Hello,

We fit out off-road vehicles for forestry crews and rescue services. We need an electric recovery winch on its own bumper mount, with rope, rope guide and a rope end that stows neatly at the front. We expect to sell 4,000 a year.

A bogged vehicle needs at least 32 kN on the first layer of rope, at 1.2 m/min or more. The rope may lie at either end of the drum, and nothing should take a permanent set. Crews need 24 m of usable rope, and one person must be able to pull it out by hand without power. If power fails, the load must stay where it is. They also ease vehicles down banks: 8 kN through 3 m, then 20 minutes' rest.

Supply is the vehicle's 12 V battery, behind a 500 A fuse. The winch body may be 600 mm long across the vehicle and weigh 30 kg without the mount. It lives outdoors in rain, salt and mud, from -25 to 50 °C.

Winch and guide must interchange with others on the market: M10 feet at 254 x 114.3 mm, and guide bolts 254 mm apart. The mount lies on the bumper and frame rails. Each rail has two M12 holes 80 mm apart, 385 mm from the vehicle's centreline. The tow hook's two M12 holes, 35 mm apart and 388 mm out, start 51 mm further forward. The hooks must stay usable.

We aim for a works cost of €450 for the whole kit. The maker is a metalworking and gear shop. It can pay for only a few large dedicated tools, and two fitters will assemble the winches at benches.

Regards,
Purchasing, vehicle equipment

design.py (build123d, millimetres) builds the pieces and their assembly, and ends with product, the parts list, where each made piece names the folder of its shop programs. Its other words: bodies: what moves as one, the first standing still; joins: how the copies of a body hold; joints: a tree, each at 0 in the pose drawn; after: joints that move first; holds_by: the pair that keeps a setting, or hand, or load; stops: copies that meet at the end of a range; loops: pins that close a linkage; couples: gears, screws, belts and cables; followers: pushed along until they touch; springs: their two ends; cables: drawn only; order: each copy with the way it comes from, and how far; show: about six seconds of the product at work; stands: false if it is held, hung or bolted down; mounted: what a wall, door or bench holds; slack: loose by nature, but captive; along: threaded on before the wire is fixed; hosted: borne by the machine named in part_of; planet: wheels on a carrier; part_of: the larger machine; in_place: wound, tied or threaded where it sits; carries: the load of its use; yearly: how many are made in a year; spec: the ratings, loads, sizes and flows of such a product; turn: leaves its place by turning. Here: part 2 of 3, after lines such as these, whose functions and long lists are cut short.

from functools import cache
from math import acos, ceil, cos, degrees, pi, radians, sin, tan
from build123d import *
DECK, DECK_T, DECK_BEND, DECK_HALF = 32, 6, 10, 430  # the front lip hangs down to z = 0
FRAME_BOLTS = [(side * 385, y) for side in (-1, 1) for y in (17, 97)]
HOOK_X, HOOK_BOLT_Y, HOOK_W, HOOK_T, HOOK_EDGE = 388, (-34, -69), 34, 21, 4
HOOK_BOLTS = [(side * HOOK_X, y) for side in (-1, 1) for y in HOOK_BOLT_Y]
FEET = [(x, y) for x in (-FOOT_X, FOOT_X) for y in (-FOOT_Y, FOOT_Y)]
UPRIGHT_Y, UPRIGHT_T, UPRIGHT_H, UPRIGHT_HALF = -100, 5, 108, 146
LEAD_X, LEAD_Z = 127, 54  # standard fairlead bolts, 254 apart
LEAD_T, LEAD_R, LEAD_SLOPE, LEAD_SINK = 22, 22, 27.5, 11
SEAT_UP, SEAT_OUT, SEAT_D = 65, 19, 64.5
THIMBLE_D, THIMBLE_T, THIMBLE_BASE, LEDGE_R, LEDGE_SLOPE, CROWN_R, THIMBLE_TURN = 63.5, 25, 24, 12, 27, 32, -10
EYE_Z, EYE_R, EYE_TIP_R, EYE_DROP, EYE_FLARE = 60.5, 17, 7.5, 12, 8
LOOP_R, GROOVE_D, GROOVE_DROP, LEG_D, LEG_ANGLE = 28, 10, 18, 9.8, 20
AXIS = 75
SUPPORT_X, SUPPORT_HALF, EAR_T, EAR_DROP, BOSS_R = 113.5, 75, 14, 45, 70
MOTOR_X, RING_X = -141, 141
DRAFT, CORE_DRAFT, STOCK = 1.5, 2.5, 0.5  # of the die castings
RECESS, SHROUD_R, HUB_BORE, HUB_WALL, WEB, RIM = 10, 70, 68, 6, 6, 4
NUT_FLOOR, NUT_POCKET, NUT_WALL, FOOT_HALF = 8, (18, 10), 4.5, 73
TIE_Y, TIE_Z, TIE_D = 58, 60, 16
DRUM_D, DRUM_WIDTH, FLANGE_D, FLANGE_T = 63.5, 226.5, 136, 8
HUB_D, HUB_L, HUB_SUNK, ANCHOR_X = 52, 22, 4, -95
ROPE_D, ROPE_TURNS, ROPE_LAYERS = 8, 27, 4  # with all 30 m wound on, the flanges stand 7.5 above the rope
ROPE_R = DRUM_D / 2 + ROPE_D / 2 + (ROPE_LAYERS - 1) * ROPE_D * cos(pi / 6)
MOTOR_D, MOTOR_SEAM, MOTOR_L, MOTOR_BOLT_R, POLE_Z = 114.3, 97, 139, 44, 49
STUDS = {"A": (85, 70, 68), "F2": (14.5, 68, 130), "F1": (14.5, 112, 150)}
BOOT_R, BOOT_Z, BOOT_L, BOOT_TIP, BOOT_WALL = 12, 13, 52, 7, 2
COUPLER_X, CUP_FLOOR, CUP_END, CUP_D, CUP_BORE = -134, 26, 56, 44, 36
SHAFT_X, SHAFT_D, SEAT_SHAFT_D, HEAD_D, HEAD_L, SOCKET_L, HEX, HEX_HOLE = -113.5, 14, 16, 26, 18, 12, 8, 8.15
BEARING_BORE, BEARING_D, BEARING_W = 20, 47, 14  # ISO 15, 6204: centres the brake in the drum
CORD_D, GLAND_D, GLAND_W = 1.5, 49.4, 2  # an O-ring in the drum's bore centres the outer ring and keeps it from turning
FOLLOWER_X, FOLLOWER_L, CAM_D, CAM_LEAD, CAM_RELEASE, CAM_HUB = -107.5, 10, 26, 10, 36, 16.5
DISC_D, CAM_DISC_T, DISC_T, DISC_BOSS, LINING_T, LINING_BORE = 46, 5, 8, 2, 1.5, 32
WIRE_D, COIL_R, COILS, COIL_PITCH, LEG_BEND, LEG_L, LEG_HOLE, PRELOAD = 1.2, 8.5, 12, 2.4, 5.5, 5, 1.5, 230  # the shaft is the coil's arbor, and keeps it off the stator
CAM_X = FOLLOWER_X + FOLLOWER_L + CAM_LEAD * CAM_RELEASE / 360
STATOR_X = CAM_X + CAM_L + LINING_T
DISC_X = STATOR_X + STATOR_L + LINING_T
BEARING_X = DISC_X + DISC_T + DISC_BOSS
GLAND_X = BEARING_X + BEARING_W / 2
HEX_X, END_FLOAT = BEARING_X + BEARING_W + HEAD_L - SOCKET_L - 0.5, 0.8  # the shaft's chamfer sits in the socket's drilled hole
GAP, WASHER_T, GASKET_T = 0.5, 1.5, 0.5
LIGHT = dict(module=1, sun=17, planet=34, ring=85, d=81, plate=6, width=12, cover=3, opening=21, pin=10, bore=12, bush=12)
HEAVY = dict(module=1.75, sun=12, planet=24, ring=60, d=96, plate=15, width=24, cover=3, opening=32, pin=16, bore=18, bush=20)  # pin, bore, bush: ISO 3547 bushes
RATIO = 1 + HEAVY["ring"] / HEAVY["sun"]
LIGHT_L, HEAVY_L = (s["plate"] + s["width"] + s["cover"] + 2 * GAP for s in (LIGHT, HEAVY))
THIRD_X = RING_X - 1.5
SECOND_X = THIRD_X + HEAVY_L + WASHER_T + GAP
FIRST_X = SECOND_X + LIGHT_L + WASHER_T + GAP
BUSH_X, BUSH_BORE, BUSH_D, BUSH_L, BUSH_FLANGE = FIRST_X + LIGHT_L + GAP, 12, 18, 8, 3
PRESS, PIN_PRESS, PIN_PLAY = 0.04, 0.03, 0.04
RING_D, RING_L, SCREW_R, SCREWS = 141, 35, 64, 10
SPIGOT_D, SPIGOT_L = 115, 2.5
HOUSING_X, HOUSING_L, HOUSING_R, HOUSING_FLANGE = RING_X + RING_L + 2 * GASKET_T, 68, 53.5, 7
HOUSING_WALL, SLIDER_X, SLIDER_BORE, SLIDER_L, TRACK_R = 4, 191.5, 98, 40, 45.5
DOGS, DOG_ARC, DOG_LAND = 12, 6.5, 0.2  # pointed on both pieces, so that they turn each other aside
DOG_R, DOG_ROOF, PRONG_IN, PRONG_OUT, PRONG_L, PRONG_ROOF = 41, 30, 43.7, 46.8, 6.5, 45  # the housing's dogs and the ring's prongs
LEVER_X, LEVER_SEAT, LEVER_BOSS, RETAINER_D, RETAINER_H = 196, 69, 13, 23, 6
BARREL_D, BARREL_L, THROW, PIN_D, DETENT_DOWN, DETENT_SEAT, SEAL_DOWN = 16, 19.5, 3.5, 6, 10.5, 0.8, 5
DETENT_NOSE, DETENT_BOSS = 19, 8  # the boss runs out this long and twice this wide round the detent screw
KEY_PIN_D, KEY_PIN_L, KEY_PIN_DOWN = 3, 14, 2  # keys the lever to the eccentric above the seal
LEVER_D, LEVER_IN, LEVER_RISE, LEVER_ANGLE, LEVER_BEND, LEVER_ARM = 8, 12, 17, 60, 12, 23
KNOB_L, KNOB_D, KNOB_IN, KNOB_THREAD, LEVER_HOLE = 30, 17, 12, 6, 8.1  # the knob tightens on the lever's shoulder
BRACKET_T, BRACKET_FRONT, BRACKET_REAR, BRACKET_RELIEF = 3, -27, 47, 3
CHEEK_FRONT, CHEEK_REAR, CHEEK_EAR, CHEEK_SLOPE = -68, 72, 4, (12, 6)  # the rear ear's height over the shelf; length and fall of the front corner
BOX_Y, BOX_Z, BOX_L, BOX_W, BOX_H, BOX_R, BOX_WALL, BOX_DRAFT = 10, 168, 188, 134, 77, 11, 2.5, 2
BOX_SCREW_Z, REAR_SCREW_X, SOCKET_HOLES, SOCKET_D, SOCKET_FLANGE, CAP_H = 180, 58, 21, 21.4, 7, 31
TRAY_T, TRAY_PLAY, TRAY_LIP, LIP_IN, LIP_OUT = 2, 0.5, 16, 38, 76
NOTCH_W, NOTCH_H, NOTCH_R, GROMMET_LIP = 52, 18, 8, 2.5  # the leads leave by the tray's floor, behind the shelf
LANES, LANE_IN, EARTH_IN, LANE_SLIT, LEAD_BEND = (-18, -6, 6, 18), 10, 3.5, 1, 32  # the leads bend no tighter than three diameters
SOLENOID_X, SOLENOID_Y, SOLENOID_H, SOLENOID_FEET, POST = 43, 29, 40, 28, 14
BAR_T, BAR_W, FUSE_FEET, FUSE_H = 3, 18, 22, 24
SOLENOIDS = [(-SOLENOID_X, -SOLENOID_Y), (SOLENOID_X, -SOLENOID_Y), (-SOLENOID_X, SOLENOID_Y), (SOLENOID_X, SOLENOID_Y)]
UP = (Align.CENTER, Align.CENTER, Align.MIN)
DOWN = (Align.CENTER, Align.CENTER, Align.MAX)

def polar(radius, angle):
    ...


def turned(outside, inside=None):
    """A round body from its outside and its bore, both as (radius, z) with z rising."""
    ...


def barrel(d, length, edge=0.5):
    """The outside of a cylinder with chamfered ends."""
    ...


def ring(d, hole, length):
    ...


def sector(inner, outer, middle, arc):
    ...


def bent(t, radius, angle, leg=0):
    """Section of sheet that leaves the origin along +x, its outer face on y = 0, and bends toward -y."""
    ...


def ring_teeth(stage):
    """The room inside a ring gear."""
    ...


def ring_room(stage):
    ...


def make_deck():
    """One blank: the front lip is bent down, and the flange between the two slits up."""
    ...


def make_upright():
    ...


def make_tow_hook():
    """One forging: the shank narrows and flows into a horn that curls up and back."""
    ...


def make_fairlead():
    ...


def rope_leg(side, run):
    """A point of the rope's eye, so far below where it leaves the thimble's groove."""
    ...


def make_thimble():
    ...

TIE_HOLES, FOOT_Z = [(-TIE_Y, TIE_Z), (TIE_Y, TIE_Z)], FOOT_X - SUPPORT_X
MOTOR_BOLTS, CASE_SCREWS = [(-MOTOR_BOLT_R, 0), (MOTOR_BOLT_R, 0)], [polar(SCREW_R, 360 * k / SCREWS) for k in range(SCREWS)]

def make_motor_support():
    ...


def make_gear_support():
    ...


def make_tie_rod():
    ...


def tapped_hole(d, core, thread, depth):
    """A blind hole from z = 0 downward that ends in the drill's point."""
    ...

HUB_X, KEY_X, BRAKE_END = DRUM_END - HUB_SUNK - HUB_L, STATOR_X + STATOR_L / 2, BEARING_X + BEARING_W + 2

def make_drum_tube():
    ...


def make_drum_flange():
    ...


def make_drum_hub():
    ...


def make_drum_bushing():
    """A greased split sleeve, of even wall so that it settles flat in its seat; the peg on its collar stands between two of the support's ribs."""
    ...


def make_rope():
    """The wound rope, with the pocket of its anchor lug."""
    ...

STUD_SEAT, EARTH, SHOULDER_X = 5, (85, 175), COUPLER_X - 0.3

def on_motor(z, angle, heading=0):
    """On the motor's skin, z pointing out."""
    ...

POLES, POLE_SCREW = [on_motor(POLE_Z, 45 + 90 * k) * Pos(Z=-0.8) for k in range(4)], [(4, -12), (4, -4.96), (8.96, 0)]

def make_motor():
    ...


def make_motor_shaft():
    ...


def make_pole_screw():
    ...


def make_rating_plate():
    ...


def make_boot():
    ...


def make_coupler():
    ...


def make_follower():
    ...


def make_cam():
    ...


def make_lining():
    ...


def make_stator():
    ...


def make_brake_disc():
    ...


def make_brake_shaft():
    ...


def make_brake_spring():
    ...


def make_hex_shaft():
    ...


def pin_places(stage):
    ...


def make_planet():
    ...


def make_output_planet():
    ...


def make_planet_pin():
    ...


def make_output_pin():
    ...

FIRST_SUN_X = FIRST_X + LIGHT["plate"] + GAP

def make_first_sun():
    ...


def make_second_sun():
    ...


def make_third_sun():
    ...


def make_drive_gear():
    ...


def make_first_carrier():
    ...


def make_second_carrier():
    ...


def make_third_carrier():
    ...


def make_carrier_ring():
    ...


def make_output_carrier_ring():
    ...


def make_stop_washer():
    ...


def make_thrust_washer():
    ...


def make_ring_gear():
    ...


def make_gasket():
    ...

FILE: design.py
SLIDER_R, SLIDER_PILOT, PRONG_TIP = SLIDER_BORE / 2 - 0.1, ring_teeth(LIGHT)[4] - 0.2, SLIDER_L + PRONG_L
TRACK_Z, TRACK_W, PRONG_AT = LEVER_X + THROW - SLIDER_X, PIN_D + 0.2, DOG_ARC + 0.3
SLIDER_OUTSIDE = [*barrel(2 * SLIDER_R, SLIDER_L), (PRONG_OUT, SLIDER_L), (PRONG_OUT, PRONG_TIP)]
SLIDER_INSIDE = [(SLIDER_PILOT, 0), (SLIDER_PILOT, SLIDER_L), (PRONG_IN, SLIDER_L), (PRONG_IN, PRONG_TIP)]

def dog(inner, outer, length, roof_angle, draft=0):
    """A clutch tooth with radial flanks, from the ridge of its roof at z = 0 to its root."""
    eaves = DOG_LAND / 2 + length / tan(radians(roof_angle))
    with BuildPart() as tooth:
        with BuildSketch():
            add(sector(inner, outer, 0, DOG_ARC))
        extrude(amount=length, taper=-draft)
        with BuildSketch(Plane.YZ):
            Polygon((-DOG_LAND / 2, 0), (DOG_LAND / 2, 0), (eaves, length), (-eaves, length), align=None)
        extrude(amount=2 * outer, mode=Mode.INTERSECT)
    return tooth.part


def make_sliding_ring():
    prong = Rot(X=180) * dog(PRONG_IN, PRONG_OUT, PRONG_L, PRONG_ROOF)
    with BuildPart() as slider:
        add(turned(barrel(2 * SLIDER_R, SLIDER_L)))
        with Locations((0, 0, TRACK_Z - TRACK_W / 2)):
            add(ring(SLIDER_BORE, 2 * TRACK_R, TRACK_W), mode=Mode.SUBTRACT)
        extrude(ring_room(LIGHT), SLIDER_L, (0, 0, 1), mode=Mode.SUBTRACT)
        with Locations((0, 0, PRONG_TIP)), PolarLocations(0, DOGS, PRONG_AT):
            add(prong)
    return slider.part


# ---------------------------------------------------------------- end housing and clutch lever

LEVER_Z, HUB_Z = LEVER_X - HOUSING_X, BUSH_X + BUSH_FLANGE - HOUSING_X
END_WALL, DOG_Z, DETENT_Y = HOUSING_L - HOUSING_WALL, SLIDER_X + SLIDER_L + GAP - HOUSING_X, LEVER_SEAT - DETENT_DOWN
HOUSING_BORE = [(SPIGOT_D / 2, 0), (SPIGOT_D / 2, SPIGOT_L), (SLIDER_BORE / 2, SPIGOT_L), (SLIDER_BORE / 2, DOG_Z - 0.2)]


def lever_boss():
    """Plan of the lever's boss, on a plane whose y is the housing's axis."""
    with BuildSketch() as plan:
        side = [(LEVER_BOSS + 0.5, HOUSING_FLANGE - 1), (LEVER_BOSS, LEVER_Z + 4), (DETENT_BOSS + 0.3, LEVER_Z + 10.5), (DETENT_BOSS, LEVER_Z + DETENT_NOSE)]
        Polygon(*side, *[(-x, y) for x, y in side[::-1]], align=None)
        rows = vertices().group_by(Axis.Y)
        for row, radius in zip(rows[1:], (12, 8, 2)):
            fillet(row, radius)
    return plan.sketch


def housing_room():
    """What the core leaves free: the gear room, less the clutch dogs and the bush's hub."""
    mouth, tooth = SLIDER_BORE / 2 - 0.4, dog(DOG_R, SLIDER_BORE / 2, END_WALL - DOG_Z + 1, DOG_ROOF, DRAFT)
    with BuildPart() as room:
        add(turned([(SPIGOT_D / 2 - 0.4, -STOCK), (SPIGOT_D / 2 - 0.6, SPIGOT_L - STOCK), (mouth, SPIGOT_L - STOCK), (mouth - 1.3, END_WALL - 2), (mouth - 3.3, END_WALL)]))
        with Locations((0, 0, DOG_Z)), PolarLocations(0, DOGS):
            add(tooth, mode=Mode.SUBTRACT)
        with Locations((0, 0, HUB_Z - STOCK)):
            depth = END_WALL - HUB_Z + STOCK
            add(turned([(12.5, 0), (13.2, depth)], [(BUSH_D / 2 - 0.5, 0), (BUSH_D / 2 - 1.1, depth)]), mode=Mode.SUBTRACT)
        with BuildSketch(Plane.XY.offset(-STOCK)):  # keeps the wall even beside the lever's boss
            with Locations((0, LEVER_SEAT - 10)):
                RectangleRounded(20, 13, 2)
        extrude(amount=HOUSING_FLANGE + STOCK, taper=4)
    return room.part


def housing_skin():
    with BuildPart() as skin:
        taper = (HOUSING_L - HOUSING_FLANGE) * tan(radians(DRAFT))
        add(turned([(RING_D / 2, -STOCK), (RING_D / 2 - 0.3, HOUSING_FLANGE), (HOUSING_R, HOUSING_FLANGE), (HOUSING_R - taper, HOUSING_L)]))
        circles = edges().filter_by(GeomType.CIRCLE).sort_by(SortBy.RADIUS)
        fillet(circles[0], 7)
        fillet(edges().filter_by(GeomType.CIRCLE).group_by(Axis.Z)[1].sort_by(SortBy.RADIUS)[0], 2)
        with BuildSketch(Plane.XZ.offset(-LEVER_SEAT)):
            add(lever_boss())
        extrude(amount=LEVER_SEAT - 40)
        with Locations((0, DETENT_Y, LEVER_Z + DETENT_NOSE)):
            Cone(2.7, 3.1, DETENT_NOSE - BARREL_D / 2 - 1, align=DOWN, mode=Mode.SUBTRACT)
    return skin.part


def lever_core():
    """The cored hole for the lever's barrel; its mouth is the O-ring's 20 degree lead-in (ISO 3601-2)."""
    return Pos(0, LEVER_SEAT, LEVER_Z) * Rot(X=90) * turned([(BARREL_D / 2 + 0.6, 0), (BARREL_D / 2 - 0.5, 3), (BARREL_D / 2 - 1.6, LEVER_SEAT - 40)])


def make_end_housing():
    with BuildPart() as housing:
        add(housing_skin())
        add(housing_room(), mode=Mode.SUBTRACT)
        add(lever_core(), mode=Mode.SUBTRACT)
        split(bisect_by=Plane.XY)
        add(turned(HOUSING_BORE), mode=Mode.SUBTRACT)
        with Locations((0, 0, HUB_Z)):
            Cylinder(BUSH_D, 2 * STOCK, align=DOWN, mode=Mode.SUBTRACT)
            Cylinder(BUSH_D / 2, BUSH_L - BUSH_FLANGE + GAP, align=UP, mode=Mode.SUBTRACT)
        with Locations(*CASE_SCREWS):
            Hole(6.6 / 2, HOUSING_FLANGE)
        with Locations(Pos(0, LEVER_SEAT, LEVER_Z) * Rot(X=90)):
            Cylinder(BARREL_D / 2, LEVER_SEAT - 40, align=UP, mode=Mode.SUBTRACT)
        with Locations((0, DETENT_Y, LEVER_Z)):
            Cylinder(8 / 2, DETENT_NOSE, align=UP, mode=Mode.SUBTRACT)
    return housing.part


BARREL_R, SEAL_R, SEAL_W, DETENT_GROOVE = (BARREL_D - 0.08) / 2, 6.8, 2, 4
ECCENTRIC = [(BARREL_R - 0.5, -BARREL_L), (BARREL_R, 0.5 - BARREL_L), (BARREL_R, 0), (RETAINER_D / 2, 0), (RETAINER_D / 2, 1.5), (RETAINER_D / 2 - 2, 3.5), (LEVER_D / 2 + 1.5, RETAINER_H)]
DETENT_R, PIN_IN, PIN_L = BARREL_R - DETENT_SEAT, 4.5, 8


def make_eccentric():
    """The lever's barrel with its domed retainer; a groove half round it, with a steep seat at each end, takes the detent."""
    with BuildPart() as eccentric:
        add(turned(ECCENTRIC))
        with Locations((0, 0, -SEAL_DOWN - SEAL_W / 2)):
            add(ring(BARREL_D, 2 * SEAL_R, SEAL_W), mode=Mode.SUBTRACT)
        with Locations((0, 0, RETAINER_H)):
            add(tapped_hole(LEVER_HOLE, LEVER_HOLE, 0, LEVER_IN + 1), mode=Mode.SUBTRACT)
        with Locations(Pos(THROW, 0, -BARREL_L) * Rot(X=180)):
            add(tapped_hole(PIN_D - 0.03, PIN_D - 0.03, 0, PIN_IN + 0.5), mode=Mode.SUBTRACT)
        with Locations(Pos(Z=-KEY_PIN_DOWN) * Rot(X=90)):
            Hole((KEY_PIN_D - 0.02) / 2)
        with Locations((0, 0, -DETENT_DOWN)):
            Torus(BARREL_R, DETENT_GROOVE / 2, major_angle=180, rotation=(0, 0, 180), align=None, mode=Mode.SUBTRACT)
            with PolarLocations(DETENT_R, 2):
                Cylinder(DETENT_GROOVE / 2, BARREL_R, rotation=(0, 90, 0), align=UP, mode=Mode.SUBTRACT)
                Sphere(DETENT_GROOVE / 2, rotation=(0, 90, 0), mode=Mode.SUBTRACT)
    return eccentric.part


def lever_path():
    with BuildLine(Plane.YZ) as path:
        stem = Line((0, 0), (0, LEVER_RISE))
        arc = JernArc((0, LEVER_RISE), (0, 1), LEVER_BEND, LEVER_ANGLE)
        PolarLine(arc @ 1, LEVER_ARM, 90 + LEVER_ANGLE)
    return path.wire()


LEVER_TIP = Plane(lever_path() @ 1, (1, 0, 0), lever_path() % 1).location


def make_lever():
    with BuildPart() as lever:
        with BuildSketch():
            Circle(LEVER_D / 2)
        sweep(path=lever_path())
        with Locations(LEVER_TIP * Pos(Z=-KNOB_IN)):
            add(ring(2 * LEVER_D, KNOB_THREAD, KNOB_IN), mode=Mode.SUBTRACT)
        with Locations(Pos(Z=LEVER_IN - RETAINER_H - KEY_PIN_DOWN) * Rot(X=90)):
            Hole((KEY_PIN_D + 0.1) / 2, LEVER_D)
    return lever.part


KNOB = [(5.2, 0), (5.7, 0.5), (KNOB_D / 2, KNOB_L - 3), (KNOB_D / 2 - 1, KNOB_L - 1.5), (2, KNOB_L)]


def make_knob():
    with BuildPart() as knob:
        add(turned(KNOB))
        with Locations(Rot(X=180)):
            add(tapped_hole(KNOB_THREAD, 5, KNOB_IN + 2, KNOB_IN + 4), mode=Mode.SUBTRACT)
    return knob.part


# ---------------------------------------------------------------- control pack

TAB_X = SUPPORT_X + EAR_T


def make_bracket():
    """z = 0 is the drum's axis."""
    top = BOX_Z - AXIS
    with BuildPart() as bracket:
        with BuildSketch(Plane.XY.offset(top)):
            with Locations((0, BRACKET_FRONT)):
                Rectangle(TAB_X - BRACKET_T, BRACKET_REAR - BRACKET_FRONT, align=Align.MIN)
            with Locations((0, BOX_Y)), Locations(*TRAY_FEET):
                Circle(5.5 / 2, mode=Mode.SUBTRACT)
        extrude(amount=-BRACKET_T)
        with BuildSketch(Plane((TAB_X - BRACKET_T, BRACKET_REAR, top), (1, 0, 0), (0, -1, 0))):
            add(bent(BRACKET_T, BRACKET_T, 90))
        extrude(amount=BRACKET_REAR - BRACKET_FRONT)
        with BuildSketch(Plane.YZ.offset(TAB_X)):
            foot, bend, ear, (run, fall) = EAR_DROP + 2, top - 2 * BRACKET_T, top + CHEEK_EAR, CHEEK_SLOPE
            fore, aft = BRACKET_FRONT - BRACKET_RELIEF, BRACKET_REAR + BRACKET_RELIEF
            with BuildLine():
                FilletPolyline((fore, bend), (fore, ear - 1), (CHEEK_FRONT + run, ear), (CHEEK_FRONT, ear - fall), (CHEEK_FRONT, foot), (CHEEK_REAR, foot), (CHEEK_REAR, ear), (aft, top), (aft, bend),
                               radius=[2, 6, 6, 5, 5, 6, 2])
                Line((aft, bend), (fore, bend))
            make_face()
            Circle(BOSS_R + 2, mode=Mode.SUBTRACT)
            with Locations(*TIE_HOLES):
                Circle(9 / 2, mode=Mode.SUBTRACT)
        extrude(amount=BRACKET_T)
        mirror(about=Plane.YZ)
    return bracket.part


def box_wall(x, side, inset=0):
    """Where a cover screw meets the front (side -1) or rear wall; z points out."""
    return Pos(x, side * (BOX_W / 2 - (BOX_SCREW_Z - BOX_Z) * tan(radians(BOX_DRAFT))), BOX_SCREW_Z - BOX_Z) * Rot(X=-side * (90 - BOX_DRAFT)) * Pos(Z=-inset)


BOX_SCREWS = [(0, -1), (-REAR_SCREW_X, 1), (REAR_SCREW_X, 1)]

TRAY_FEET = [(x + side * SOLENOID_FEET, y) for x, y in SOLENOIDS for side in (-1, 1)] + [(-FUSE_FEET, 0), (FUSE_FEET, 0)]


TRAY_EDGE = BOX_W / 2 - BOX_WALL - TRAY_PLAY


def notch(lip=0):
    """Outline of the cable exit in the tray's rear edge, or of a lip round it."""
    with BuildSketch() as outline:
        Rectangle(NOTCH_W + 2 * lip, NOTCH_H + lip, align=(Align.CENTER, Align.MIN))
        fillet(vertices().group_by(Axis.Y)[-1], NOTCH_R + lip)
    return outline.sketch


def make_tray():
    """The floor fills the cover's rim, z = 0; the bend reliefs drain it."""
    outer, inside = 2 * TRAY_T, BOX_WALL + TRAY_PLAY
    flat = BOX_W / 2 - (BOX_WALL + outer) / cos(radians(BOX_DRAFT)) - outer * tan(radians(BOX_DRAFT))
    lips = [(-1, 0, 2 * LIP_OUT), *[(1, side * (LIP_IN + LIP_OUT) / 2, LIP_OUT - LIP_IN) for side in (-1, 1)]]  # front or rear, middle, length
    with BuildPart() as tray:
        with BuildSketch():
            RectangleRounded(BOX_L - 2 * inside, BOX_W - 2 * inside, BOX_R + 3 - inside)
            with Locations((0, TRAY_EDGE)):
                add(notch(), rotation=180, mode=Mode.SUBTRACT)
            for side, x, length in lips:
                with Locations((x, side * (flat + outer))):
                    Rectangle(length, 2 * outer, mode=Mode.SUBTRACT)
                    with GridLocations(length + TRAY_T, 0, 2, 1):
                        SlotCenterToCenter(2 * outer + TRAY_T, TRAY_T, rotation=90, mode=Mode.SUBTRACT)
            with Locations(*TRAY_FEET):
                Circle(5.5 / 2, mode=Mode.SUBTRACT)
        extrude(amount=TRAY_T)
        for side, x, length in lips:
            with BuildSketch(Plane((x, side * flat, 0), (0, side, 0), (-side, 0, 0))):
                add(bent(TRAY_T, TRAY_T, 90 + BOX_DRAFT, TRAY_LIP))
            extrude(amount=length / 2, both=True)
        with Locations(*[box_wall(*place) for place in BOX_SCREWS]):
            Hole(6.4 / 2, 6)
    return tray.part


def cover_body(inset):
    with BuildPart() as body:
        with BuildSketch():
            side = inset / cos(radians(BOX_DRAFT))
            RectangleRounded(BOX_L - 2 * side, BOX_W - 2 * side, BOX_R + 3 - side)
        extrude(amount=BOX_H - inset, taper=BOX_DRAFT)
        fillet(edges().group_by(Axis.Z)[-1], BOX_R - inset)
    return body.part


def cover_moulding():
    with BuildPart() as cover:
        add(cover_body(0))
        add(cover_body(BOX_WALL), mode=Mode.SUBTRACT)
        with Locations((0, 0, BOX_H)):
            Hole(22 / 2, 5)
            with Locations((-SOCKET_HOLES, 0), (SOCKET_HOLES, 0)):
                Hole(4.5 / 2, 5)
    return cover.part


def make_cover():
    with BuildPart() as cover:
        add(cover_moulding())
        with Locations(*[box_wall(*place) for place in BOX_SCREWS]):
            Hole(6 / 2, 5)
    return cover.part


LANE_HOLES = [*[(x, LANE_IN, 9.4) for x in LANES], (0, EARTH_IN, 2.3)]


def lanes():
    """The grommet's holes, each slit to its back so that a lead with its lugs can be laid in."""
    with BuildSketch(Plane.XZ) as holes:
        for x, z, d in LANE_HOLES:
            with Locations((x, z)):
                Circle(d / 2)
                Rectangle(LANE_SLIT, z, align=(Align.CENTER, Align.MAX))
    return holes.sketch


def make_grommet():
    """Grips the five leads; its lips straddle the tray's floor, whose underside is y = 0, and the cover's wall shuts it in."""
    holes = lanes()
    with BuildPart() as grommet:
        with BuildSketch(Plane.XZ):
            add(notch())
        extrude(amount=-TRAY_T)
        with BuildSketch(Plane.XZ, Plane.XZ.offset(-TRAY_T - GROMMET_LIP)):
            add(notch(GROMMET_LIP))
        extrude(amount=GROMMET_LIP)
        extrude(holes, NOTCH_H, both=True, mode=Mode.SUBTRACT)
    return grommet.part


def make_fuse_holder():
    with BuildPart() as holder:
        with BuildSketch():
            SlotCenterToCenter(2 * FUSE_FEET, 12)
            with Locations((-FUSE_FEET, 0), (FUSE_FEET, 0)):
                Circle(5.5 / 2, mode=Mode.SUBTRACT)
        extrude(amount=2)
        Box(30, 12, FUSE_H, align=UP)
    return holder.part


def make_solenoid():
    with BuildPart() as solenoid:
        with BuildSketch():
            SlotCenterToCenter(2 * SOLENOID_FEET, 14)
            with Locations((-SOLENOID_FEET, 0), (SOLENOID_FEET, 0)):
                Circle(5.5 / 2, mode=Mode.SUBTRACT)
        extrude(amount=2)
        Cylinder(21, SOLENOID_H, align=UP)
        with Locations((-POST, 0, SOLENOID_H), (POST, 0, SOLENOID_H)):
            Cylinder(4, 14, align=UP)
        with Locations(*[(0, y, SOLENOID_H) for y in (-16, 16)]):
            Cylinder(2, 8, align=UP)
    return solenoid.part


def make_bus_bar():
    with BuildPart() as bar:
        with BuildSketch():
            SlotCenterToCenter(2 * SOLENOID_Y, BAR_W)
            with Locations((-SOLENOID_Y, 0), (SOLENOID_Y, 0)):
                Circle(9 / 2, mode=Mode.SUBTRACT)
        extrude(amount=BAR_T)
    return bar.part


def make_socket():
    with BuildPart() as socket:
        with BuildSketch():
            with BuildLine():
                FilletPolyline((SOCKET_HOLES + 16, 0), (0, 19), (-SOCKET_HOLES - 16, 0), (0, -19), radius=[7, 14, 7, 14], close=True)
            make_face()
            with Locations((-SOCKET_HOLES, 0), (SOCKET_HOLES, 0)):
                Circle(4.5 / 2, mode=Mode.SUBTRACT)
        extrude(amount=SOCKET_FLANGE)
        Cylinder(SOCKET_D / 2, SOCKET_FLANGE + 20, align=UP)
        Cylinder(SOCKET_D / 2, 14, align=DOWN)
    return socket.part


def make_cap():
    inner = SOCKET_D / 2 - 0.5
    with BuildPart() as cap:
        add(turned([(inner + 1.6, 0), (inner + 1.4, CAP_H - 1), (2, CAP_H), (1.2, CAP_H + 2)]))
        fillet(edges().filter_by(GeomType.CIRCLE).group_by(Axis.Z)[1], 3)
        Cone(inner, inner - 0.2, CAP_H - 3, align=UP, mode=Mode.SUBTRACT)
    return cap.part


# ---------------------------------------------------------------- standard parts

ACROSS_FLATS = {4: 7, 5: 8, 6: 10, 8: 13, 10: 16, 12: 18}


def hexagon(d, height, hole=0):
    with BuildPart() as body:
        with BuildSketch():
            RegularPolygon(ACROSS_FLATS[d] / 2, 6, major_radius=False)
            if hole:
                Circle(hole / 2, mode=Mode.SUBTRACT)
        extrude(amount=height)
    return body.part


def hex_bolt(d, length, head):
    with BuildPart() as bolt:
        add(hexagon(d, head))
        Cylinder(d / 2, length, align=DOWN)
    return bolt.part


def round_screw(d, length, head_d, head, key):
    with BuildPart() as screw:
        Cylinder(head_d / 2, head, align=UP)
        fillet(edges().sort_by(Axis.Z)[-1], d / 10)
        Cylinder(d / 2, length, align=DOWN)
        with BuildSketch(Plane.XY.offset(head)):
            RegularPolygon(key / 2, 6, major_radius=False)
        extrude(amount=-head / 2, mode=Mode.SUBTRACT)
    return screw.part


def dowel(d, length):
    return turned(barrel(d, length, d / 10))


def make_square_nut():  # DIN 557 M10
    with BuildPart() as nut:
        Box(16, 16, 8, align=UP)
        Hole(10 / 2)
    return nut.part


def make_clinch_nut():
    return turned([(3.2, -0.9), (3.2, 0), (4.35, 0), (4.35, 2)], [(2.5, -0.9), (2.5, 2)])


def make_bush():
    r = (BUSH_D + 0.03) / 2
    return turned([(12, 0), (12, BUSH_FLANGE), (r, BUSH_FLANGE), (r, BUSH_L)], [(BUSH_BORE / 2, 0), (BUSH_BORE / 2, BUSH_L)])


def planet_bush(stage):  # as pressed in
    return ring(stage["bore"] + PRESS, stage["pin"] + PIN_PLAY, stage["bush"])


def make_detent_screw():
    with BuildPart() as screw:
        Cylinder(4, 14, align=UP)
        Cylinder(1.83, 10, align=UP, mode=Mode.SUBTRACT)
        with BuildSketch(Plane.XY.offset(14)):
            RegularPolygon(2, 6, major_radius=False)
        extrude(amount=-2.5, mode=Mode.SUBTRACT)
    return screw.part


def make_detent_pin():
    with BuildPart() as pin:
        Cylinder(1.8, 10, align=UP)
        fillet(edges().sort_by(Axis.Z)[0], 1.79)
    return pin.part


# ---------------------------------------------------------------- places

ON_DECK, CENTRE = Pos(Z=DECK), DECK + AXIS
BOX = Pos(0, BOX_Y, DECK + BOX_Z)
TRAY = BOX * Pos(Z=TRAY_T)
GROMMET = BOX * Pos(Y=TRAY_EDGE) * Rot(X=90)
LEAD = Pos(0, UPRIGHT_Y, DECK + LEAD_Z) * Rot(X=90)
THIMBLE = Pos(0, UPRIGHT_Y - SEAT_OUT, DECK + LEAD_Z + SEAT_UP) * Rot(Z=THIMBLE_TURN)
LEVER = Pos(LEVER_X, 0, CENTRE + LEVER_SEAT)
FLIP = Rot(X=180)


def along(x, way=1):
    """On the drum's axis at x: z runs along it, to the right or (way -1) to the left, and y is up."""
    return Plane((x, 0, CENTRE), (0, way, 0), (way, 0, 0)).location


def orbiting(stage, x):
    return [along(x) * Pos(place) for place in pin_places(stage)]


MOTOR = along(MOTOR_X, -1)
BOOTS = [MOTOR * on_motor(*stud) for stud in STUDS.values()]
STAGES = [(LIGHT, FIRST_X), (LIGHT, SECOND_X), (HEAVY, THIRD_X)]
PLANETS = [place * Rot(Z=(180 + 120 * k * (stage["sun"] + stage["planet"])) / stage["planet"]) for stage, x in STAGES for k, place in enumerate(orbiting(stage, x + stage["plate"] + GAP))]
POSTS = [TRAY * Pos(x + side * POST, y, SOLENOID_H + BAR_T) for x, y in SOLENOIDS for side in (-1, 1)]
BARS = [Pos(0, -SOLENOID_Y), Pos(0, SOLENOID_Y), Pos(-SOLENOID_X - POST, 0) * Rot(Z=90), Pos(SOLENOID_X + POST, 0) * Rot(Z=90)]

if __name__ == "__main__":
    flange, bushing, tie_rod, boot, lining, gasket = make_drum_flange(), make_drum_bushing(), make_tie_rod(), make_boot(), make_lining(), make_gasket()
    planet, output_planet, carrier_ring, stop_washer = make_planet(), make_output_planet(), make_carrier_ring(), make_stop_washer()
    planet_pin, output_pin, tow_hook = make_planet_pin(), make_output_pin(), make_tow_hook()
    solenoid, bus_bar, pole_screw, square_nut = make_solenoid(), make_bus_bar(), make_pole_screw(), make_square_nut()
    assembly = Compound(children=[
        ON_DECK * make_deck(),  # Deck-1
        ON_DECK * Pos(Y=UPRIGHT_Y) * make_upright(),  # Upright-1
        *[ON_DECK * Pos(place) * ring(28, 13, 3) for place in FRAME_BOLTS],  # Frame washer
        *[ON_DECK * Pos(*place, 3) * hex_bolt(12, 35, 7.5) for place in FRAME_BOLTS],  # Frame bolt
        *[ON_DECK * Pos(x, 0) * tow_hook for x in (-HOOK_X, HOOK_X)],  # Tow hook
        *[ON_DECK * Pos(*place, HOOK_T) * ring(28, 13, 3) for place in HOOK_BOLTS],  # Hook washer
        *[ON_DECK * Pos(*place, HOOK_T + 3) * hex_bolt(12, 50, 7.5) for place in HOOK_BOLTS],  # Hook bolt
        LEAD * make_fairlead(),  # Fairlead-1
        *[LEAD * Pos(x, 0, LEAD_T - LEAD_SINK) * round_screw(10, 30, 16, 10, 8) for x in (-LEAD_X, LEAD_X)],  # Fairlead screw
        *[LEAD * Pos(x, 0, -UPRIGHT_T) * FLIP * hexagon(10, 11.4, 10) for x in (-LEAD_X, LEAD_X)],  # Fairlead nut
        THIMBLE * make_thimble(),  # Thimble-1
        along(-SUPPORT_X, -1) * make_motor_support(),  # Motor support-1
        along(SUPPORT_X) * make_gear_support(),  # Gear support-1
        *[ON_DECK * Pos(*place, NUT_FLOOR) * square_nut for place in FEET],  # Foot nut
        *[ON_DECK * Pos(*place, -DECK_T) * FLIP * ring(20, 10.5, 2) for place in FEET],  # Foot washer
        *[ON_DECK * Pos(*place, -DECK_T - 2) * FLIP * hex_bolt(10, 25, 6.4) for place in FEET],  # Foot bolt
        *[along(-SUPPORT_X) * Pos(y, TIE_Z) * tie_rod for y in (-TIE_Y, TIE_Y)],  # Tie rod
        *[along(way * (TAB_X + BRACKET_T), way) * Pos(y, TIE_Z) * round_screw(8, 30, 13, 8, 6) for way in (-1, 1) for y in (-TIE_Y, TIE_Y)],  # Tie screw
        along(0) * make_drum_tube(),  # Drum tube-1
        *[along(way * DRUM_WIDTH / 2, way) * flange for way in (-1, 1)],  # Drum flange
        along(HUB_X) * make_drum_hub(),  # Drum hub-1
        *[along(way * (SUPPORT_X + RECESS), way) * bushing for way in (-1, 1)],  # Drum bushing
        along(0) * make_rope(),  # Rope-1
        Pos(ANCHOR_X, 0, CENTRE + DRUM_D / 2 + 2) * round_screw(6, 8, 10.5, 3.3, 4),  # Anchor screw-1
        MOTOR * make_motor(),  # Motor-1
        along(SHOULDER_X) * make_motor_shaft(),  # Motor shaft-1
        *[MOTOR * place * pole_screw for place in POLES],  # Pole screw
        MOTOR * Pos(Z=POLE_Z) * Rot(Z=3) * make_rating_plate(),  # Rating plate-1
        *[MOTOR * Pos(*place, MOTOR_L) * hex_bolt(6, 150, 4) for place in MOTOR_BOLTS],  # Motor bolt
        *[place * Pos(Z=0.2) * boot for place in BOOTS],  # Boot
        *[place * Pos(Z=STUD_SEAT) * hexagon(8, 6.8, 8) for place in (*BOOTS, MOTOR * on_motor(*EARTH))],  # Stud nut
        along(COUPLER_X) * make_coupler(),  # Coupler-1
        along(SHAFT_X) * make_brake_shaft(),  # Brake shaft-1
        along(FOLLOWER_X) * make_follower(),  # Cam follower-1
        along(FOLLOWER_X + FOLLOWER_L / 2) * Rot(X=90) * Pos(Z=-12) * dowel(5, 24),  # Cross pin-1
        along(CAM_X) * make_cam(),  # Brake cam-1
        *[along(x) * lining for x in (STATOR_X - LINING_T, DISC_X - LINING_T)],  # Lining
        along(STATOR_X) * make_stator(),  # Brake stator-1
        Pos(KEY_X, 0, CENTRE + DRUM_D / 2 - 0.5) * turned([(2.4, -12), (3, -11.4), (3, 0)]),  # Stator key-1
        along(DISC_X) * make_brake_disc(),  # Brake disc-1
        along(BEARING_X) * ring(28.6, BEARING_BORE, BEARING_W),  # Bearing inner ring-1
        along(BEARING_X) * ring(BEARING_D, 29.2, BEARING_W),  # Bearing outer ring-1
        along(GLAND_X) * Torus((BEARING_D + GLAND_D) / 4, CORD_D / 2),  # Bearing O-ring-1
        along(KEY_X - COILS * COIL_PITCH / 2) * make_brake_spring(),  # Brake spring-1
        along(HEX_X) * make_hex_shaft(),  # Hex shaft-1
        along(FIRST_SUN_X) * make_first_sun(),  # First sun-1
        along(SECOND_X + LIGHT["plate"] + GAP) * make_second_sun(),  # Second sun-1
        along(THIRD_X + HEAVY["plate"] + GAP) * make_third_sun(),  # Third sun-1
        along(HUB_X) * make_drive_gear(),  # Drive gear-1
        along(FIRST_X) * make_first_carrier(),  # First carrier-1
        along(SECOND_X) * make_second_carrier(),  # Second carrier-1
        along(THIRD_X) * make_third_carrier(),  # Third carrier-1
        *[along(x + LIGHT_L - LIGHT["cover"]) * carrier_ring for x in (FIRST_X, SECOND_X)],  # Carrier ring
        along(THIRD_X + HEAVY_L - HEAVY["cover"]) * make_output_carrier_ring(),  # Output carrier ring-1
        *[place * planet_pin for stage in STAGES[:2] for place in orbiting(*stage)],  # Planet pin
        *[place * output_pin for place in orbiting(*STAGES[2])],  # Output pin
        *[place * planet for place in PLANETS[:6]],  # Planet
        *[place * output_planet for place in PLANETS[6:]],  # Output planet
        *[place * planet_bush(LIGHT) for place in PLANETS[:6]],  # Planet bush
        *[place * Pos(Z=(HEAVY["width"] - HEAVY["bush"]) / 2) * planet_bush(HEAVY) for place in PLANETS[6:]],  # Output bush
        *[along(x - WASHER_T - GAP / 2) * stop_washer for x in (THIRD_X, SECOND_X)],  # Stop washer
        along(FIRST_X - WASHER_T - GAP / 2) * make_thrust_washer(),  # Thrust washer-1
        along(RING_X + GASKET_T) * make_ring_gear(),  # Ring gear-1
        *[along(x) * gasket for x in (RING_X, HOUSING_X - GASKET_T)],  # Gasket
        along(SLIDER_X) * make_sliding_ring(),  # Sliding ring-1
        along(HOUSING_X) * make_end_housing(),  # End housing-1
        along(BUSH_X) * make_bush(),  # Sun bush-1
        *[along(HOUSING_X + HOUSING_FLANGE) * Pos(place) * round_screw(6, 55, 10, 6, 5) for place in CASE_SCREWS],  # Case screw
        LEVER * make_eccentric(),  # Eccentric-1
        LEVER * Pos(THROW, 0, PIN_IN - BARREL_L - PIN_L) * dowel(PIN_D, PIN_L),  # Shift pin-1
        LEVER * Pos(Z=-SEAL_DOWN) * Torus(SEAL_R + 0.6, 0.75),  # Lever seal-1
        LEVER * Pos(Z=RETAINER_H - LEVER_IN) * make_lever(),  # Clutch lever-1
        LEVER * Pos(0, KEY_PIN_L / 2, -KEY_PIN_DOWN) * Rot(X=90) * dowel(KEY_PIN_D, KEY_PIN_L),  # Lever pin-1
        LEVER * Pos(Z=RETAINER_H - LEVER_IN) * LEVER_TIP * Pos(Z=-KNOB_IN) * make_knob(),  # Knob-1

        along(LEVER_X + BARREL_D / 2 + 0.1) * Pos(0, DETENT_Y) * make_detent_screw(),  # Detent screw-1
        along(LEVER_X + DETENT_R - DETENT_GROOVE / 2) * Pos(0, DETENT_Y) * make_detent_pin(),  # Detent pin-1
        Pos(Z=CENTRE) * make_bracket(),  # Control bracket-1
        BOX * make_tray(),  # Solenoid tray-1
        *[TRAY * Pos(place) * solenoid for place in SOLENOIDS],  # Solenoid
        TRAY * make_fuse_holder(),  # Fuse holder-1
        *[TRAY * Pos(*place, 2) * round_screw(5, 16, 9.5, 3.7, 3) for place in TRAY_FEET],  # Tray screw
        *[TRAY * Pos(*place, -TRAY_T - BRACKET_T) * FLIP * hexagon(5, 6.2, 5) for place in TRAY_FEET],  # Tray nut
        GROMMET * make_grommet(),  # Grommet-1
        *[TRAY * Pos(Z=SOLENOID_H) * place * bus_bar for place in BARS],  # Bus bar
        *[place * hexagon(8, 6.8, 8) for place in POSTS],  # Post nut
        *[BOX * box_wall(*place, BOX_WALL + TRAY_T) * FLIP * make_clinch_nut() for place in BOX_SCREWS],  # Clinch nut
        BOX * make_cover(),  # Cover-1
        *[BOX * box_wall(*place) * hex_bolt(5, 8, 3.5) for place in BOX_SCREWS],  # Cover screw
        BOX * Pos(Z=BOX_H) * make_socket(),  # Socket-1
        *[BOX * Pos(x, 0, BOX_H + SOCKET_FLANGE) * round_screw(4, 16, 7.6, 2.2, 2.5) for x in (-SOCKET_HOLES, SOCKET_HOLES)],  # Socket screw
        *[BOX * Pos(x, 0, BOX_H - BOX_WALL) * FLIP * hexagon(4, 3.2, 4) for x in (-SOCKET_HOLES, SOCKET_HOLES)],  # Socket nut
        BOX * Pos(Z=BOX_H + SOCKET_FLANGE) * make_cap(),  # Socket cap-1
    ])

# ---------------------------------------------------------------- product


def copies(name, *numbers):
    return [f"{name}-{k}" for k in (range(1, numbers[0] + 1) if len(numbers) == 1 else range(numbers[0], numbers[1] + 1))]


def made(folder, material, finish, **more):
    return {"folder": folder, "material": material, "finish": finish, **more}


def put(names, way, travel=60, **more):
    return {"put": [names] if isinstance(names, str) else names, "from": list(way), "travel": travel, **more}


def spot(place, *offset):
    return list((place * Pos(*offset)).position)


def hinge(name, on, x, y=0, z=CENTRE, **more):
    return {"name": name, "type": "hinge", "on": on, "moves": name, "at": [x, y, z], "axis": [1, 0, 0], **more}


LEFT, RIGHT, FRONT, BACK, ABOVE, BELOW = (-1, 0, 0), (1, 0, 0), (0, -1, 0), (0, 1, 0), (0, 0, 1), (0, 0, -1)
GREY, BLACK, GEAR_STEEL, FREE_CUT, S355 = "#77736f paint", "#35373c paint", "case-hardening steel 16MnCr5", "free-cutting steel 11SMnPb30", "structural steel S355"
CHROMOLY = "alloy steel 42CrMo4"  # bar, tube and plate come quenched and tempered to 30 HRC
MOTOR_UNIT, DETENT_UNIT = "series-wound winch motor 12 V 3600 W", "short spring plunger M8 x 14, hardened pin, stroke 3, with thread lock"
CARRIERS = {  # body: plate, pinion that it drives, pins, ring, planets, sun, ring gear
    "first carrier": ("First carrier-1", "Second sun-1", copies("Planet pin", 3), "Carrier ring-1", copies("Planet", 3), "First sun-1", "Sliding ring-1"),
    "second carrier": ("Second carrier-1", "Third sun-1", copies("Planet pin", 4, 6), "Carrier ring-2", copies("Planet", 4, 6), "Second sun-1", "Sliding ring-1"),
    "third carrier": ("Third carrier-1", "Drive gear-1", copies("Output pin", 3), "Output carrier ring-1", copies("Output planet", 3), "Third sun-1", "Ring gear-1")}
SUN_JOINTS = ["drive", *CARRIERS]
PLANET_BODIES = [(f"planet {3 * k + n + 1}", body, k, name) for k, (body, stage) in enumerate(CARRIERS.items()) for n, name in enumerate(stage[4])]
BUSHES = dict(zip(copies("Planet", 6) + copies("Output planet", 3), copies("Planet bush", 6) + copies("Output bush", 3)))
BEARING_RINGS = ["Bearing inner ring-1", "Bearing outer ring-1"]
PULL, ROPE_OUT, PAY_OUT = 35600, 27400, 260  # the ten sleeved wraps stay on the drum
DRUM_TORQUE = round(PULL * (DRUM_D + ROPE_D) / 2000)
WIND = RATIO ** 3 * degrees(1 / ROPE_R)  # motor degrees for a millimetre of rope


def via(place, point, way, body="frame"):
    return [body, spot(place, *point), list(Vector(spot(place, *way)) - place.position)]


def cable(d, *through, finish="#2c2c2e rubber"):
    return {"d": d, "finish": finish, "through": list(through)}


def laid(*corners):
    """A lead's way over the deck, in straights and arcs."""
    points = [Vector(x, y, DECK + z) for x, y, z in corners]
    ways = [(end - start).normalized() for start, end in zip(points, points[1:])]
    stations = [(points[0], ways[0])]
    for corner, before, after in zip(points[1:], ways, ways[1:]):
        angle, axis = before.get_angle(after), Axis((0, 0, 0), before.cross(after))
        spoke, steps = before.cross(axis.direction) * LEAD_BEND, ceil(angle / 15)
        centre = corner - before * LEAD_BEND * tan(radians(angle / 2)) - spoke
        stations += [(centre + spoke.rotate(axis, angle * k / steps), before.rotate(axis, angle * k / steps)) for k in range(steps + 1)]
    return [["frame", list(point), list(way)] for point, way in (*stations, (points[-1], ways[-1]))]


def to_post(k, join, x, y):
    """From join along the back of the drum, past the rear tie rod, up lane k of the grommet and over to a solenoid's post."""
    rear, low, top = BOX_Y + TRAY_EDGE - LANE_IN, BOX_Z - 15, BOX_Z + TRAY_T + SOLENOID_H + BAR_T + 10
    back, down = polar(48 + 12 * k, 50)
    return (join, rear + back, low - down), (LANES[k], rear + back, low - down), (LANES[k], rear, low), (LANES[k], rear, top), (x, BOX_Y + y, top)


def motor_lead(boot, reach, behind, k, join, x):
    """Out of a boot and round behind the motor to its lane."""
    start, bend = (spot(Pos(Z=-DECK) * boot, run, 0, BOOT_Z + 0.2) for run in (0, BOOT_L + reach))
    return cable(10, *laid(start, bend, behind, *to_post(k, join, x, SOLENOID_Y)))


def coil(k, side):  # an insulated push-on terminal
    return via(TRAY * Pos(SOLENOIDS[k]), (0, 16 * side, SOLENOID_H + 7), BELOW)


def socket_pin(k):
    return via(BOX, (*polar(5, 120 * k), BOX_H - 14), BELOW)


INNER_POST, OUTER_POST, EARTH_STUD = SOLENOID_X - POST, SOLENOID_X + POST, MOTOR * on_motor(*EARTH)
CABLES = [
    cable(ROPE_D, via(Pos(Z=CENTRE), (0, *polar(ROPE_R, 250)), (0, -1, 0.4)), via(LEAD, (0, 5, LEAD_T - 4), (0, 0.5, 1)), via(THIMBLE, (0, -7, 6), ABOVE, "thimble"), finish="#232326 plastic"),
    cable(ROPE_D, via(THIMBLE, rope_leg(1, 52), polar(1, 90 - LEG_ANGLE)[:1] + (0, 1), "thimble"),  # the spliced eye
          *[via(THIMBLE * Pos(Z=EYE_Z) * Rot(Y=-angle), (LOOP_R, 0, 0), ABOVE, "thimble") for angle in range(-LEG_ANGLE, 181 + LEG_ANGLE, 44)],
          via(THIMBLE, rope_leg(-1, 52), polar(1, 90 - LEG_ANGLE)[:1] + (0, -1), "thimble"), finish="#8d8d90 plastic"),
    motor_lead(BOOTS[0], 28, (-243, 94, 127), 1, -174, -INNER_POST),  # A
    motor_lead(BOOTS[1], 15, (-194, 63, 199), 0, -127, -OUTER_POST),  # F2
    motor_lead(BOOTS[2], 27, (-230, 143, 109), 3, -171, OUTER_POST),  # F1
    cable(10, *laid((-266, 150, 90), *to_post(2, -194, INNER_POST, -SOLENOID_Y))),  # battery plus; its 500 A fuse sits at the battery
    cable(10, *laid(spot(Pos(Z=-DECK) * EARTH_STUD, 0, 0, STUD_SEAT + 9), (-250, 90, 112), (-267, 150, 122))),  # battery minus
    cable(2.5, *laid((-262, 157, 117), (-200, 138, 70), (0, 138, 80), *[(0, BOX_Y + TRAY_EDGE - EARTH_IN, BOX_Z + z) for z in (-14, 8)]),
          via(GROMMET, (-22, 30, EARTH_IN), LEFT), via(GROMMET, (-50, 30, 6), (-1, 0, 0.3)), via(TRAY, (*TRAY_FEET[4], 5), (0, -1, -2))),  # battery minus to the tray, for the coils
    cable(2.5, via(TRAY, (-INNER_POST, -SOLENOID_Y, SOLENOID_H + 12), (1, 2, 1)), via(TRAY, (-10, 0, FUSE_H - 1), BELOW)),  # feed to the fuse
    cable(2.5, socket_pin(0), via(TRAY, (10, 0, FUSE_H - 1), BELOW)),  # from the fuse to the corded remote, which is stowed in the cab
    *[cable(2.5, socket_pin(pin), coil(k, 1 if k < 2 else -1)) for pin, pair in ((1, (1, 2)), (2, (0, 3))) for k in pair],  # wind in, pay out
    *[cable(2.5, coil(k, -1 if k < 2 else 1)[:2] + [[0, y, 0]], via(TRAY, (x * 1.6, y * 1.6, 20), BELOW), via(TRAY, (*TRAY_FEET[2 * k + (x > 0)], 5), BELOW)) for k, (x, y) in enumerate(SOLENOIDS)]]  # coil earths

product = {
    "name": "Electric vehicle winch on a bumper mount",
    "yearly": 4000,
    "pieces": {
        "Deck": made("deck", S355, "#4a505a paint"),
        "Upright": made("upright", S355, "#4a505a paint"),
        "Fairlead": made("fairlead", "aluminium 6061-T6", "black anodised"),
        "Thimble": made("thimble", "aluminium 7075-T6", "black anodised"),
        "Motor support": made("motor_support", "aluminium A380", GREY),
        "Gear support": made("gear_support", "aluminium A380", GREY),
        "Tie rod": made("tie_rod", FREE_CUT, "chrome"),
        "Drum tube": made("drum_tube", CHROMOLY, "zinc steel"),  # the wraps squeeze it with 140 MPa, which would crush mild steel
        "Drum flange": made("drum_flange", S355, "zinc steel"),
        "Drum hub": made("drum_hub", S355, "zinc steel"),
        "Drum bushing": made("drum_bushing", "PEEK", "black plastic"),  # bearing grade: a held load presses on it with 42 MPa
        "Boot": made("boot", "rubber EPDM", "#3a3a3c rubber"),
        "Coupler": made("coupler", CHROMOLY, "steel"),
        "Brake shaft": made("brake_shaft", CHROMOLY, "steel"),
        "Cam follower": made("cam_follower", CHROMOLY, "steel"),
        "Brake cam": made("brake_cam", CHROMOLY, "steel"),
        "Lining": made("lining", "bakelite", "#4a3a2c plastic"),  # a phenolic friction compound, friction 0.35 or more up to 250 C
        "Brake stator": made("brake_stator", "cast iron", "steel"),
        "Brake disc": made("brake_disc", "steel C45", "steel"),
        "Brake spring": made("brake_spring", "spring steel", "blackened steel", flexible=True),
        "Hex shaft": made("hex_shaft", CHROMOLY, "blackened steel"),
        "First sun": made("first_sun", GEAR_STEEL, "steel"),
        "Second sun": made("second_sun", GEAR_STEEL, "steel"),
        "Third sun": made("third_sun", GEAR_STEEL, "steel"),
        "Drive gear": made("drive_gear", GEAR_STEEL, "steel"),
        "Planet": made("planet", GEAR_STEEL, "steel"),
        "Output planet": made("output_planet", GEAR_STEEL, "steel"),
        "Planet pin": made("planet_pin", GEAR_STEEL, "steel"),
        "Output pin": made("output_pin", GEAR_STEEL, "steel"),
        "First carrier": made("first_carrier", S355, "steel"),
        "Second carrier": made("second_carrier", CHROMOLY, "steel"),
        "Third carrier": made("third_carrier", CHROMOLY, "steel"),
        "Carrier ring": made("carrier_ring", S355, "steel"),
        "Output carrier ring": made("output_carrier_ring", S355, "steel"),
        "Stop washer": made("stop_washer", "PA6", "white plastic"),
        "Thrust washer": made("thrust_washer", "PA6", "white plastic"),
        "Ring gear": made("ring_gear", CHROMOLY, GREY),
        "Gasket": made("gasket", "card", "card"),
        "Sliding ring": made("sliding_ring", CHROMOLY, "steel"),
        "End housing": made("end_housing", "aluminium A380", GREY),
        "Eccentric": made("eccentric", "steel C45", "chrome"),
        "Clutch lever": made("clutch_lever", S355, "chrome", threads=[{"male": True, "d": KNOB_THREAD, "pitch": 1, "from": spot(LEVER_TIP, 0, 0, -KNOB_IN), "to": spot(LEVER_TIP, 0, 0, 0)}]),
        "Knob": made("knob", FREE_CUT, "chrome", threads=[{"male": False, "d": KNOB_THREAD, "pitch": 1, "from": [0, 0, 0], "to": [0, 0, KNOB_IN + 2]}]),  # tightened on the shoulder, with thread lock
        "Control bracket": made("control_bracket", "mild steel S235", "black paint"),
        "Solenoid tray": made("solenoid_tray", "steel DC01", "zinc steel"),
        "Bus bar": made("bus_bar", "copper", "copper"),
        "Cover": made("cover", "ASA", "#6c6d72 plastic"),
        "Grommet": made("grommet", "rubber EPDM", "#2c2c2e rubber"),
        "Socket cap": made("socket_cap", "rubber EPDM", "#2c2c2e rubber"),
        "Motor": {"bought": MOTOR_UNIT, "finish": GREY, "material": "steel", "grams": 6500, "threads": [
            *[{"male": True, "d": 8, "pitch": 1.25, "from": spot(on_motor(*stud[:2]), 0, 0, STUD_SEAT), "to": spot(on_motor(*stud[:2]), 0, 0, STUD_SEAT + 11)} for stud in (*STUDS.values(), EARTH)],
            *[{"male": False, "d": 8, "pitch": 1.25, "from": spot(place, 0, 0, -5), "to": spot(place, 0, 0, -15)} for place in POLES]]},
        "Motor shaft": {"bought": MOTOR_UNIT, "finish": "steel", "material": "steel", "grams": 150},
        "Rating plate": {"bought": MOTOR_UNIT, "finish": "aluminium", "material": "aluminium", "grams": 2},
        "Solenoid": {"bought": "solenoid switch 12 V 500 A", "finish": "black plastic", "material": "bakelite", "grams": 230,
                     "threads": [{"male": True, "d": 8, "pitch": 1.25, "from": [x, 0, SOLENOID_H], "to": [x, 0, SOLENOID_H + 14]} for x in (-POST, POST)]},
        "Fuse holder": {"bought": "screw-down blade fuse holder 32 V with 10 A fuse", "finish": "black plastic", "material": "PA6", "grams": 12},
        "Socket": {"bought": "flanged remote-control socket, 3 poles, 12 V 10 A", "finish": "#3a3a3c plastic", "material": "PA6", "grams": 25},
        "Rope": {"bought": "braided HMPE winch rope 8 mm x 30 m, 66 kN, with anchor lug and 2.5 m of heat sleeve", "finish": "#232326 plastic", "material": "rope", "grams": 1250},
        **{name: {"bought": f"wrapped PTFE-bronze bush ISO 3547 {stage['pin']} x {stage['bore']} x {stage['bush']}", "finish": "bronze", "material": "steel", "grams": grams}
           for name, stage, grams in (("Planet bush", LIGHT, 4), ("Output bush", HEAVY, 8))},
        **{f"Bearing {side} ring": {"bought": "BEARING 6204 2RS C3 with high-temperature grease", "finish": "steel"} for side in ("inner", "outer")},
        "Bearing O-ring": {"bought": f"ORING {BEARING_D}x{CORD_D}", "material": "rubber FKM"},
        "Sun bush": {"bought": "flanged sintered bronze bush 12 x 18 x 8, flange 24 x 3", "finish": "bronze", "material": "sintered bronze", "grams": 12},
        "Detent screw": {"bought": DETENT_UNIT, "finish": "zinc steel", "material": "steel", "grams": 4,
                         "threads": [{"male": True, "d": 8, "pitch": 1.25, "from": [0, 0, 0], "to": [0, 0, 14]}]},
        "Detent pin": {"bought": DETENT_UNIT, "finish": "blackened steel", "material": "steel", "grams": 1},
        "Foot nut": {"bought": "square nut DIN 557 M10 class 8", "finish": "zinc steel", "material": "steel", "grams": 11,
                     "threads": [{"male": False, "d": 10, "pitch": 1.5, "from": [0, 0, 0], "to": [0, 0, 8]}]},
        "Tow hook": {"bought": "forged tow hook 44 kN", "finish": BLACK, "material": "steel", "grams": 770},
        **{name: {"bought": "washer DIN 7349 M12", "finish": "zinc steel", "material": "steel", "grams": 11} for name in ("Frame washer", "Hook washer")},
        **{name: {"bought": f"ISO4017 M12x{length} class 10.9 with thread lock", "finish": "zinc steel", "hosted": True} for name, length in (("Frame bolt", 35), ("Hook bolt", 50))},
        "Tie screw": {"bought": "ISO4762 M8x30 A4-80 with thread lock", "finish": "stainless steel"},
        "Lever seal": {"bought": "ORING 13x1.5", "material": "rubber NBR"},
        **{name: {"bought": size, "finish": "zinc steel"} for name, size in {
            "Fairlead screw": "ISO4762 M10x30", "Fairlead nut": "ISO7040 M10", "Foot washer": "ISO7089 M10", "Pole screw": "ISO10642 M8x12", "Cross pin": "ISO2338 5x24", "Shift pin": "ISO2338 6x8", "Lever pin": "ISO2338 3x14",
            "Clinch nut": "CLINCH M5", "Tray screw": "ISO7045 M5x16", "Tray nut": "ISO7040 M5", "Cover screw": "ISO4017 M5x8 with nylon patch", "Socket screw": "ISO7380 M4x16 with nylon patch", "Socket nut": "ISO4032 M4"}.items()},
        **{name: {"bought": f"{size} with thread lock", "finish": "zinc steel"} for name, size in {
            "Foot bolt": "ISO4017 M10x25 class 8.8", "Motor bolt": "ISO4017 M6x150", "Case screw": "ISO4762 M6x55", "Anchor screw": "ISO7380 M6x8", "Stator key": "ISO4026 M6x12",
            "Stud nut": "ISO4032 M8", "Post nut": "ISO4032 M8"}.items()}},
    "bodies": {
        "frame": ["Deck-1"],
        "drive": ["Brake shaft-1", "Cam follower-1", "Cross pin-1", "Brake disc-1", "Lining-2", "Bearing inner ring-1", "Brake spring-1", "Hex shaft-1", "First sun-1"],  # shaft and sun float endwise on the hexagon
        "coupler": ["Motor shaft-1", "Coupler-1"],
        "brake": ["Brake cam-1", "Lining-1"],
        "drum": ["Drum tube-1", *copies("Drum flange", 2), "Drum hub-1", "Rope-1", "Anchor screw-1", "Brake stator-1", "Stator key-1", "Bearing outer ring-1", "Bearing O-ring-1"],  # the stator floats along its key
        **{body: [plate, pinion, *pins, cover] for body, (plate, pinion, pins, cover, *_) in CARRIERS.items()},
        **{body: [name, BUSHES[name]] for body, _, _, name in PLANET_BODIES},
        "clutch": ["Eccentric-1", "Shift pin-1", "Lever seal-1", "Clutch lever-1", "Lever pin-1", "Knob-1"],
        "slider": ["Sliding ring-1"],
        "detent": ["Detent pin-1"],
        "thimble": ["Thimble-1"]},
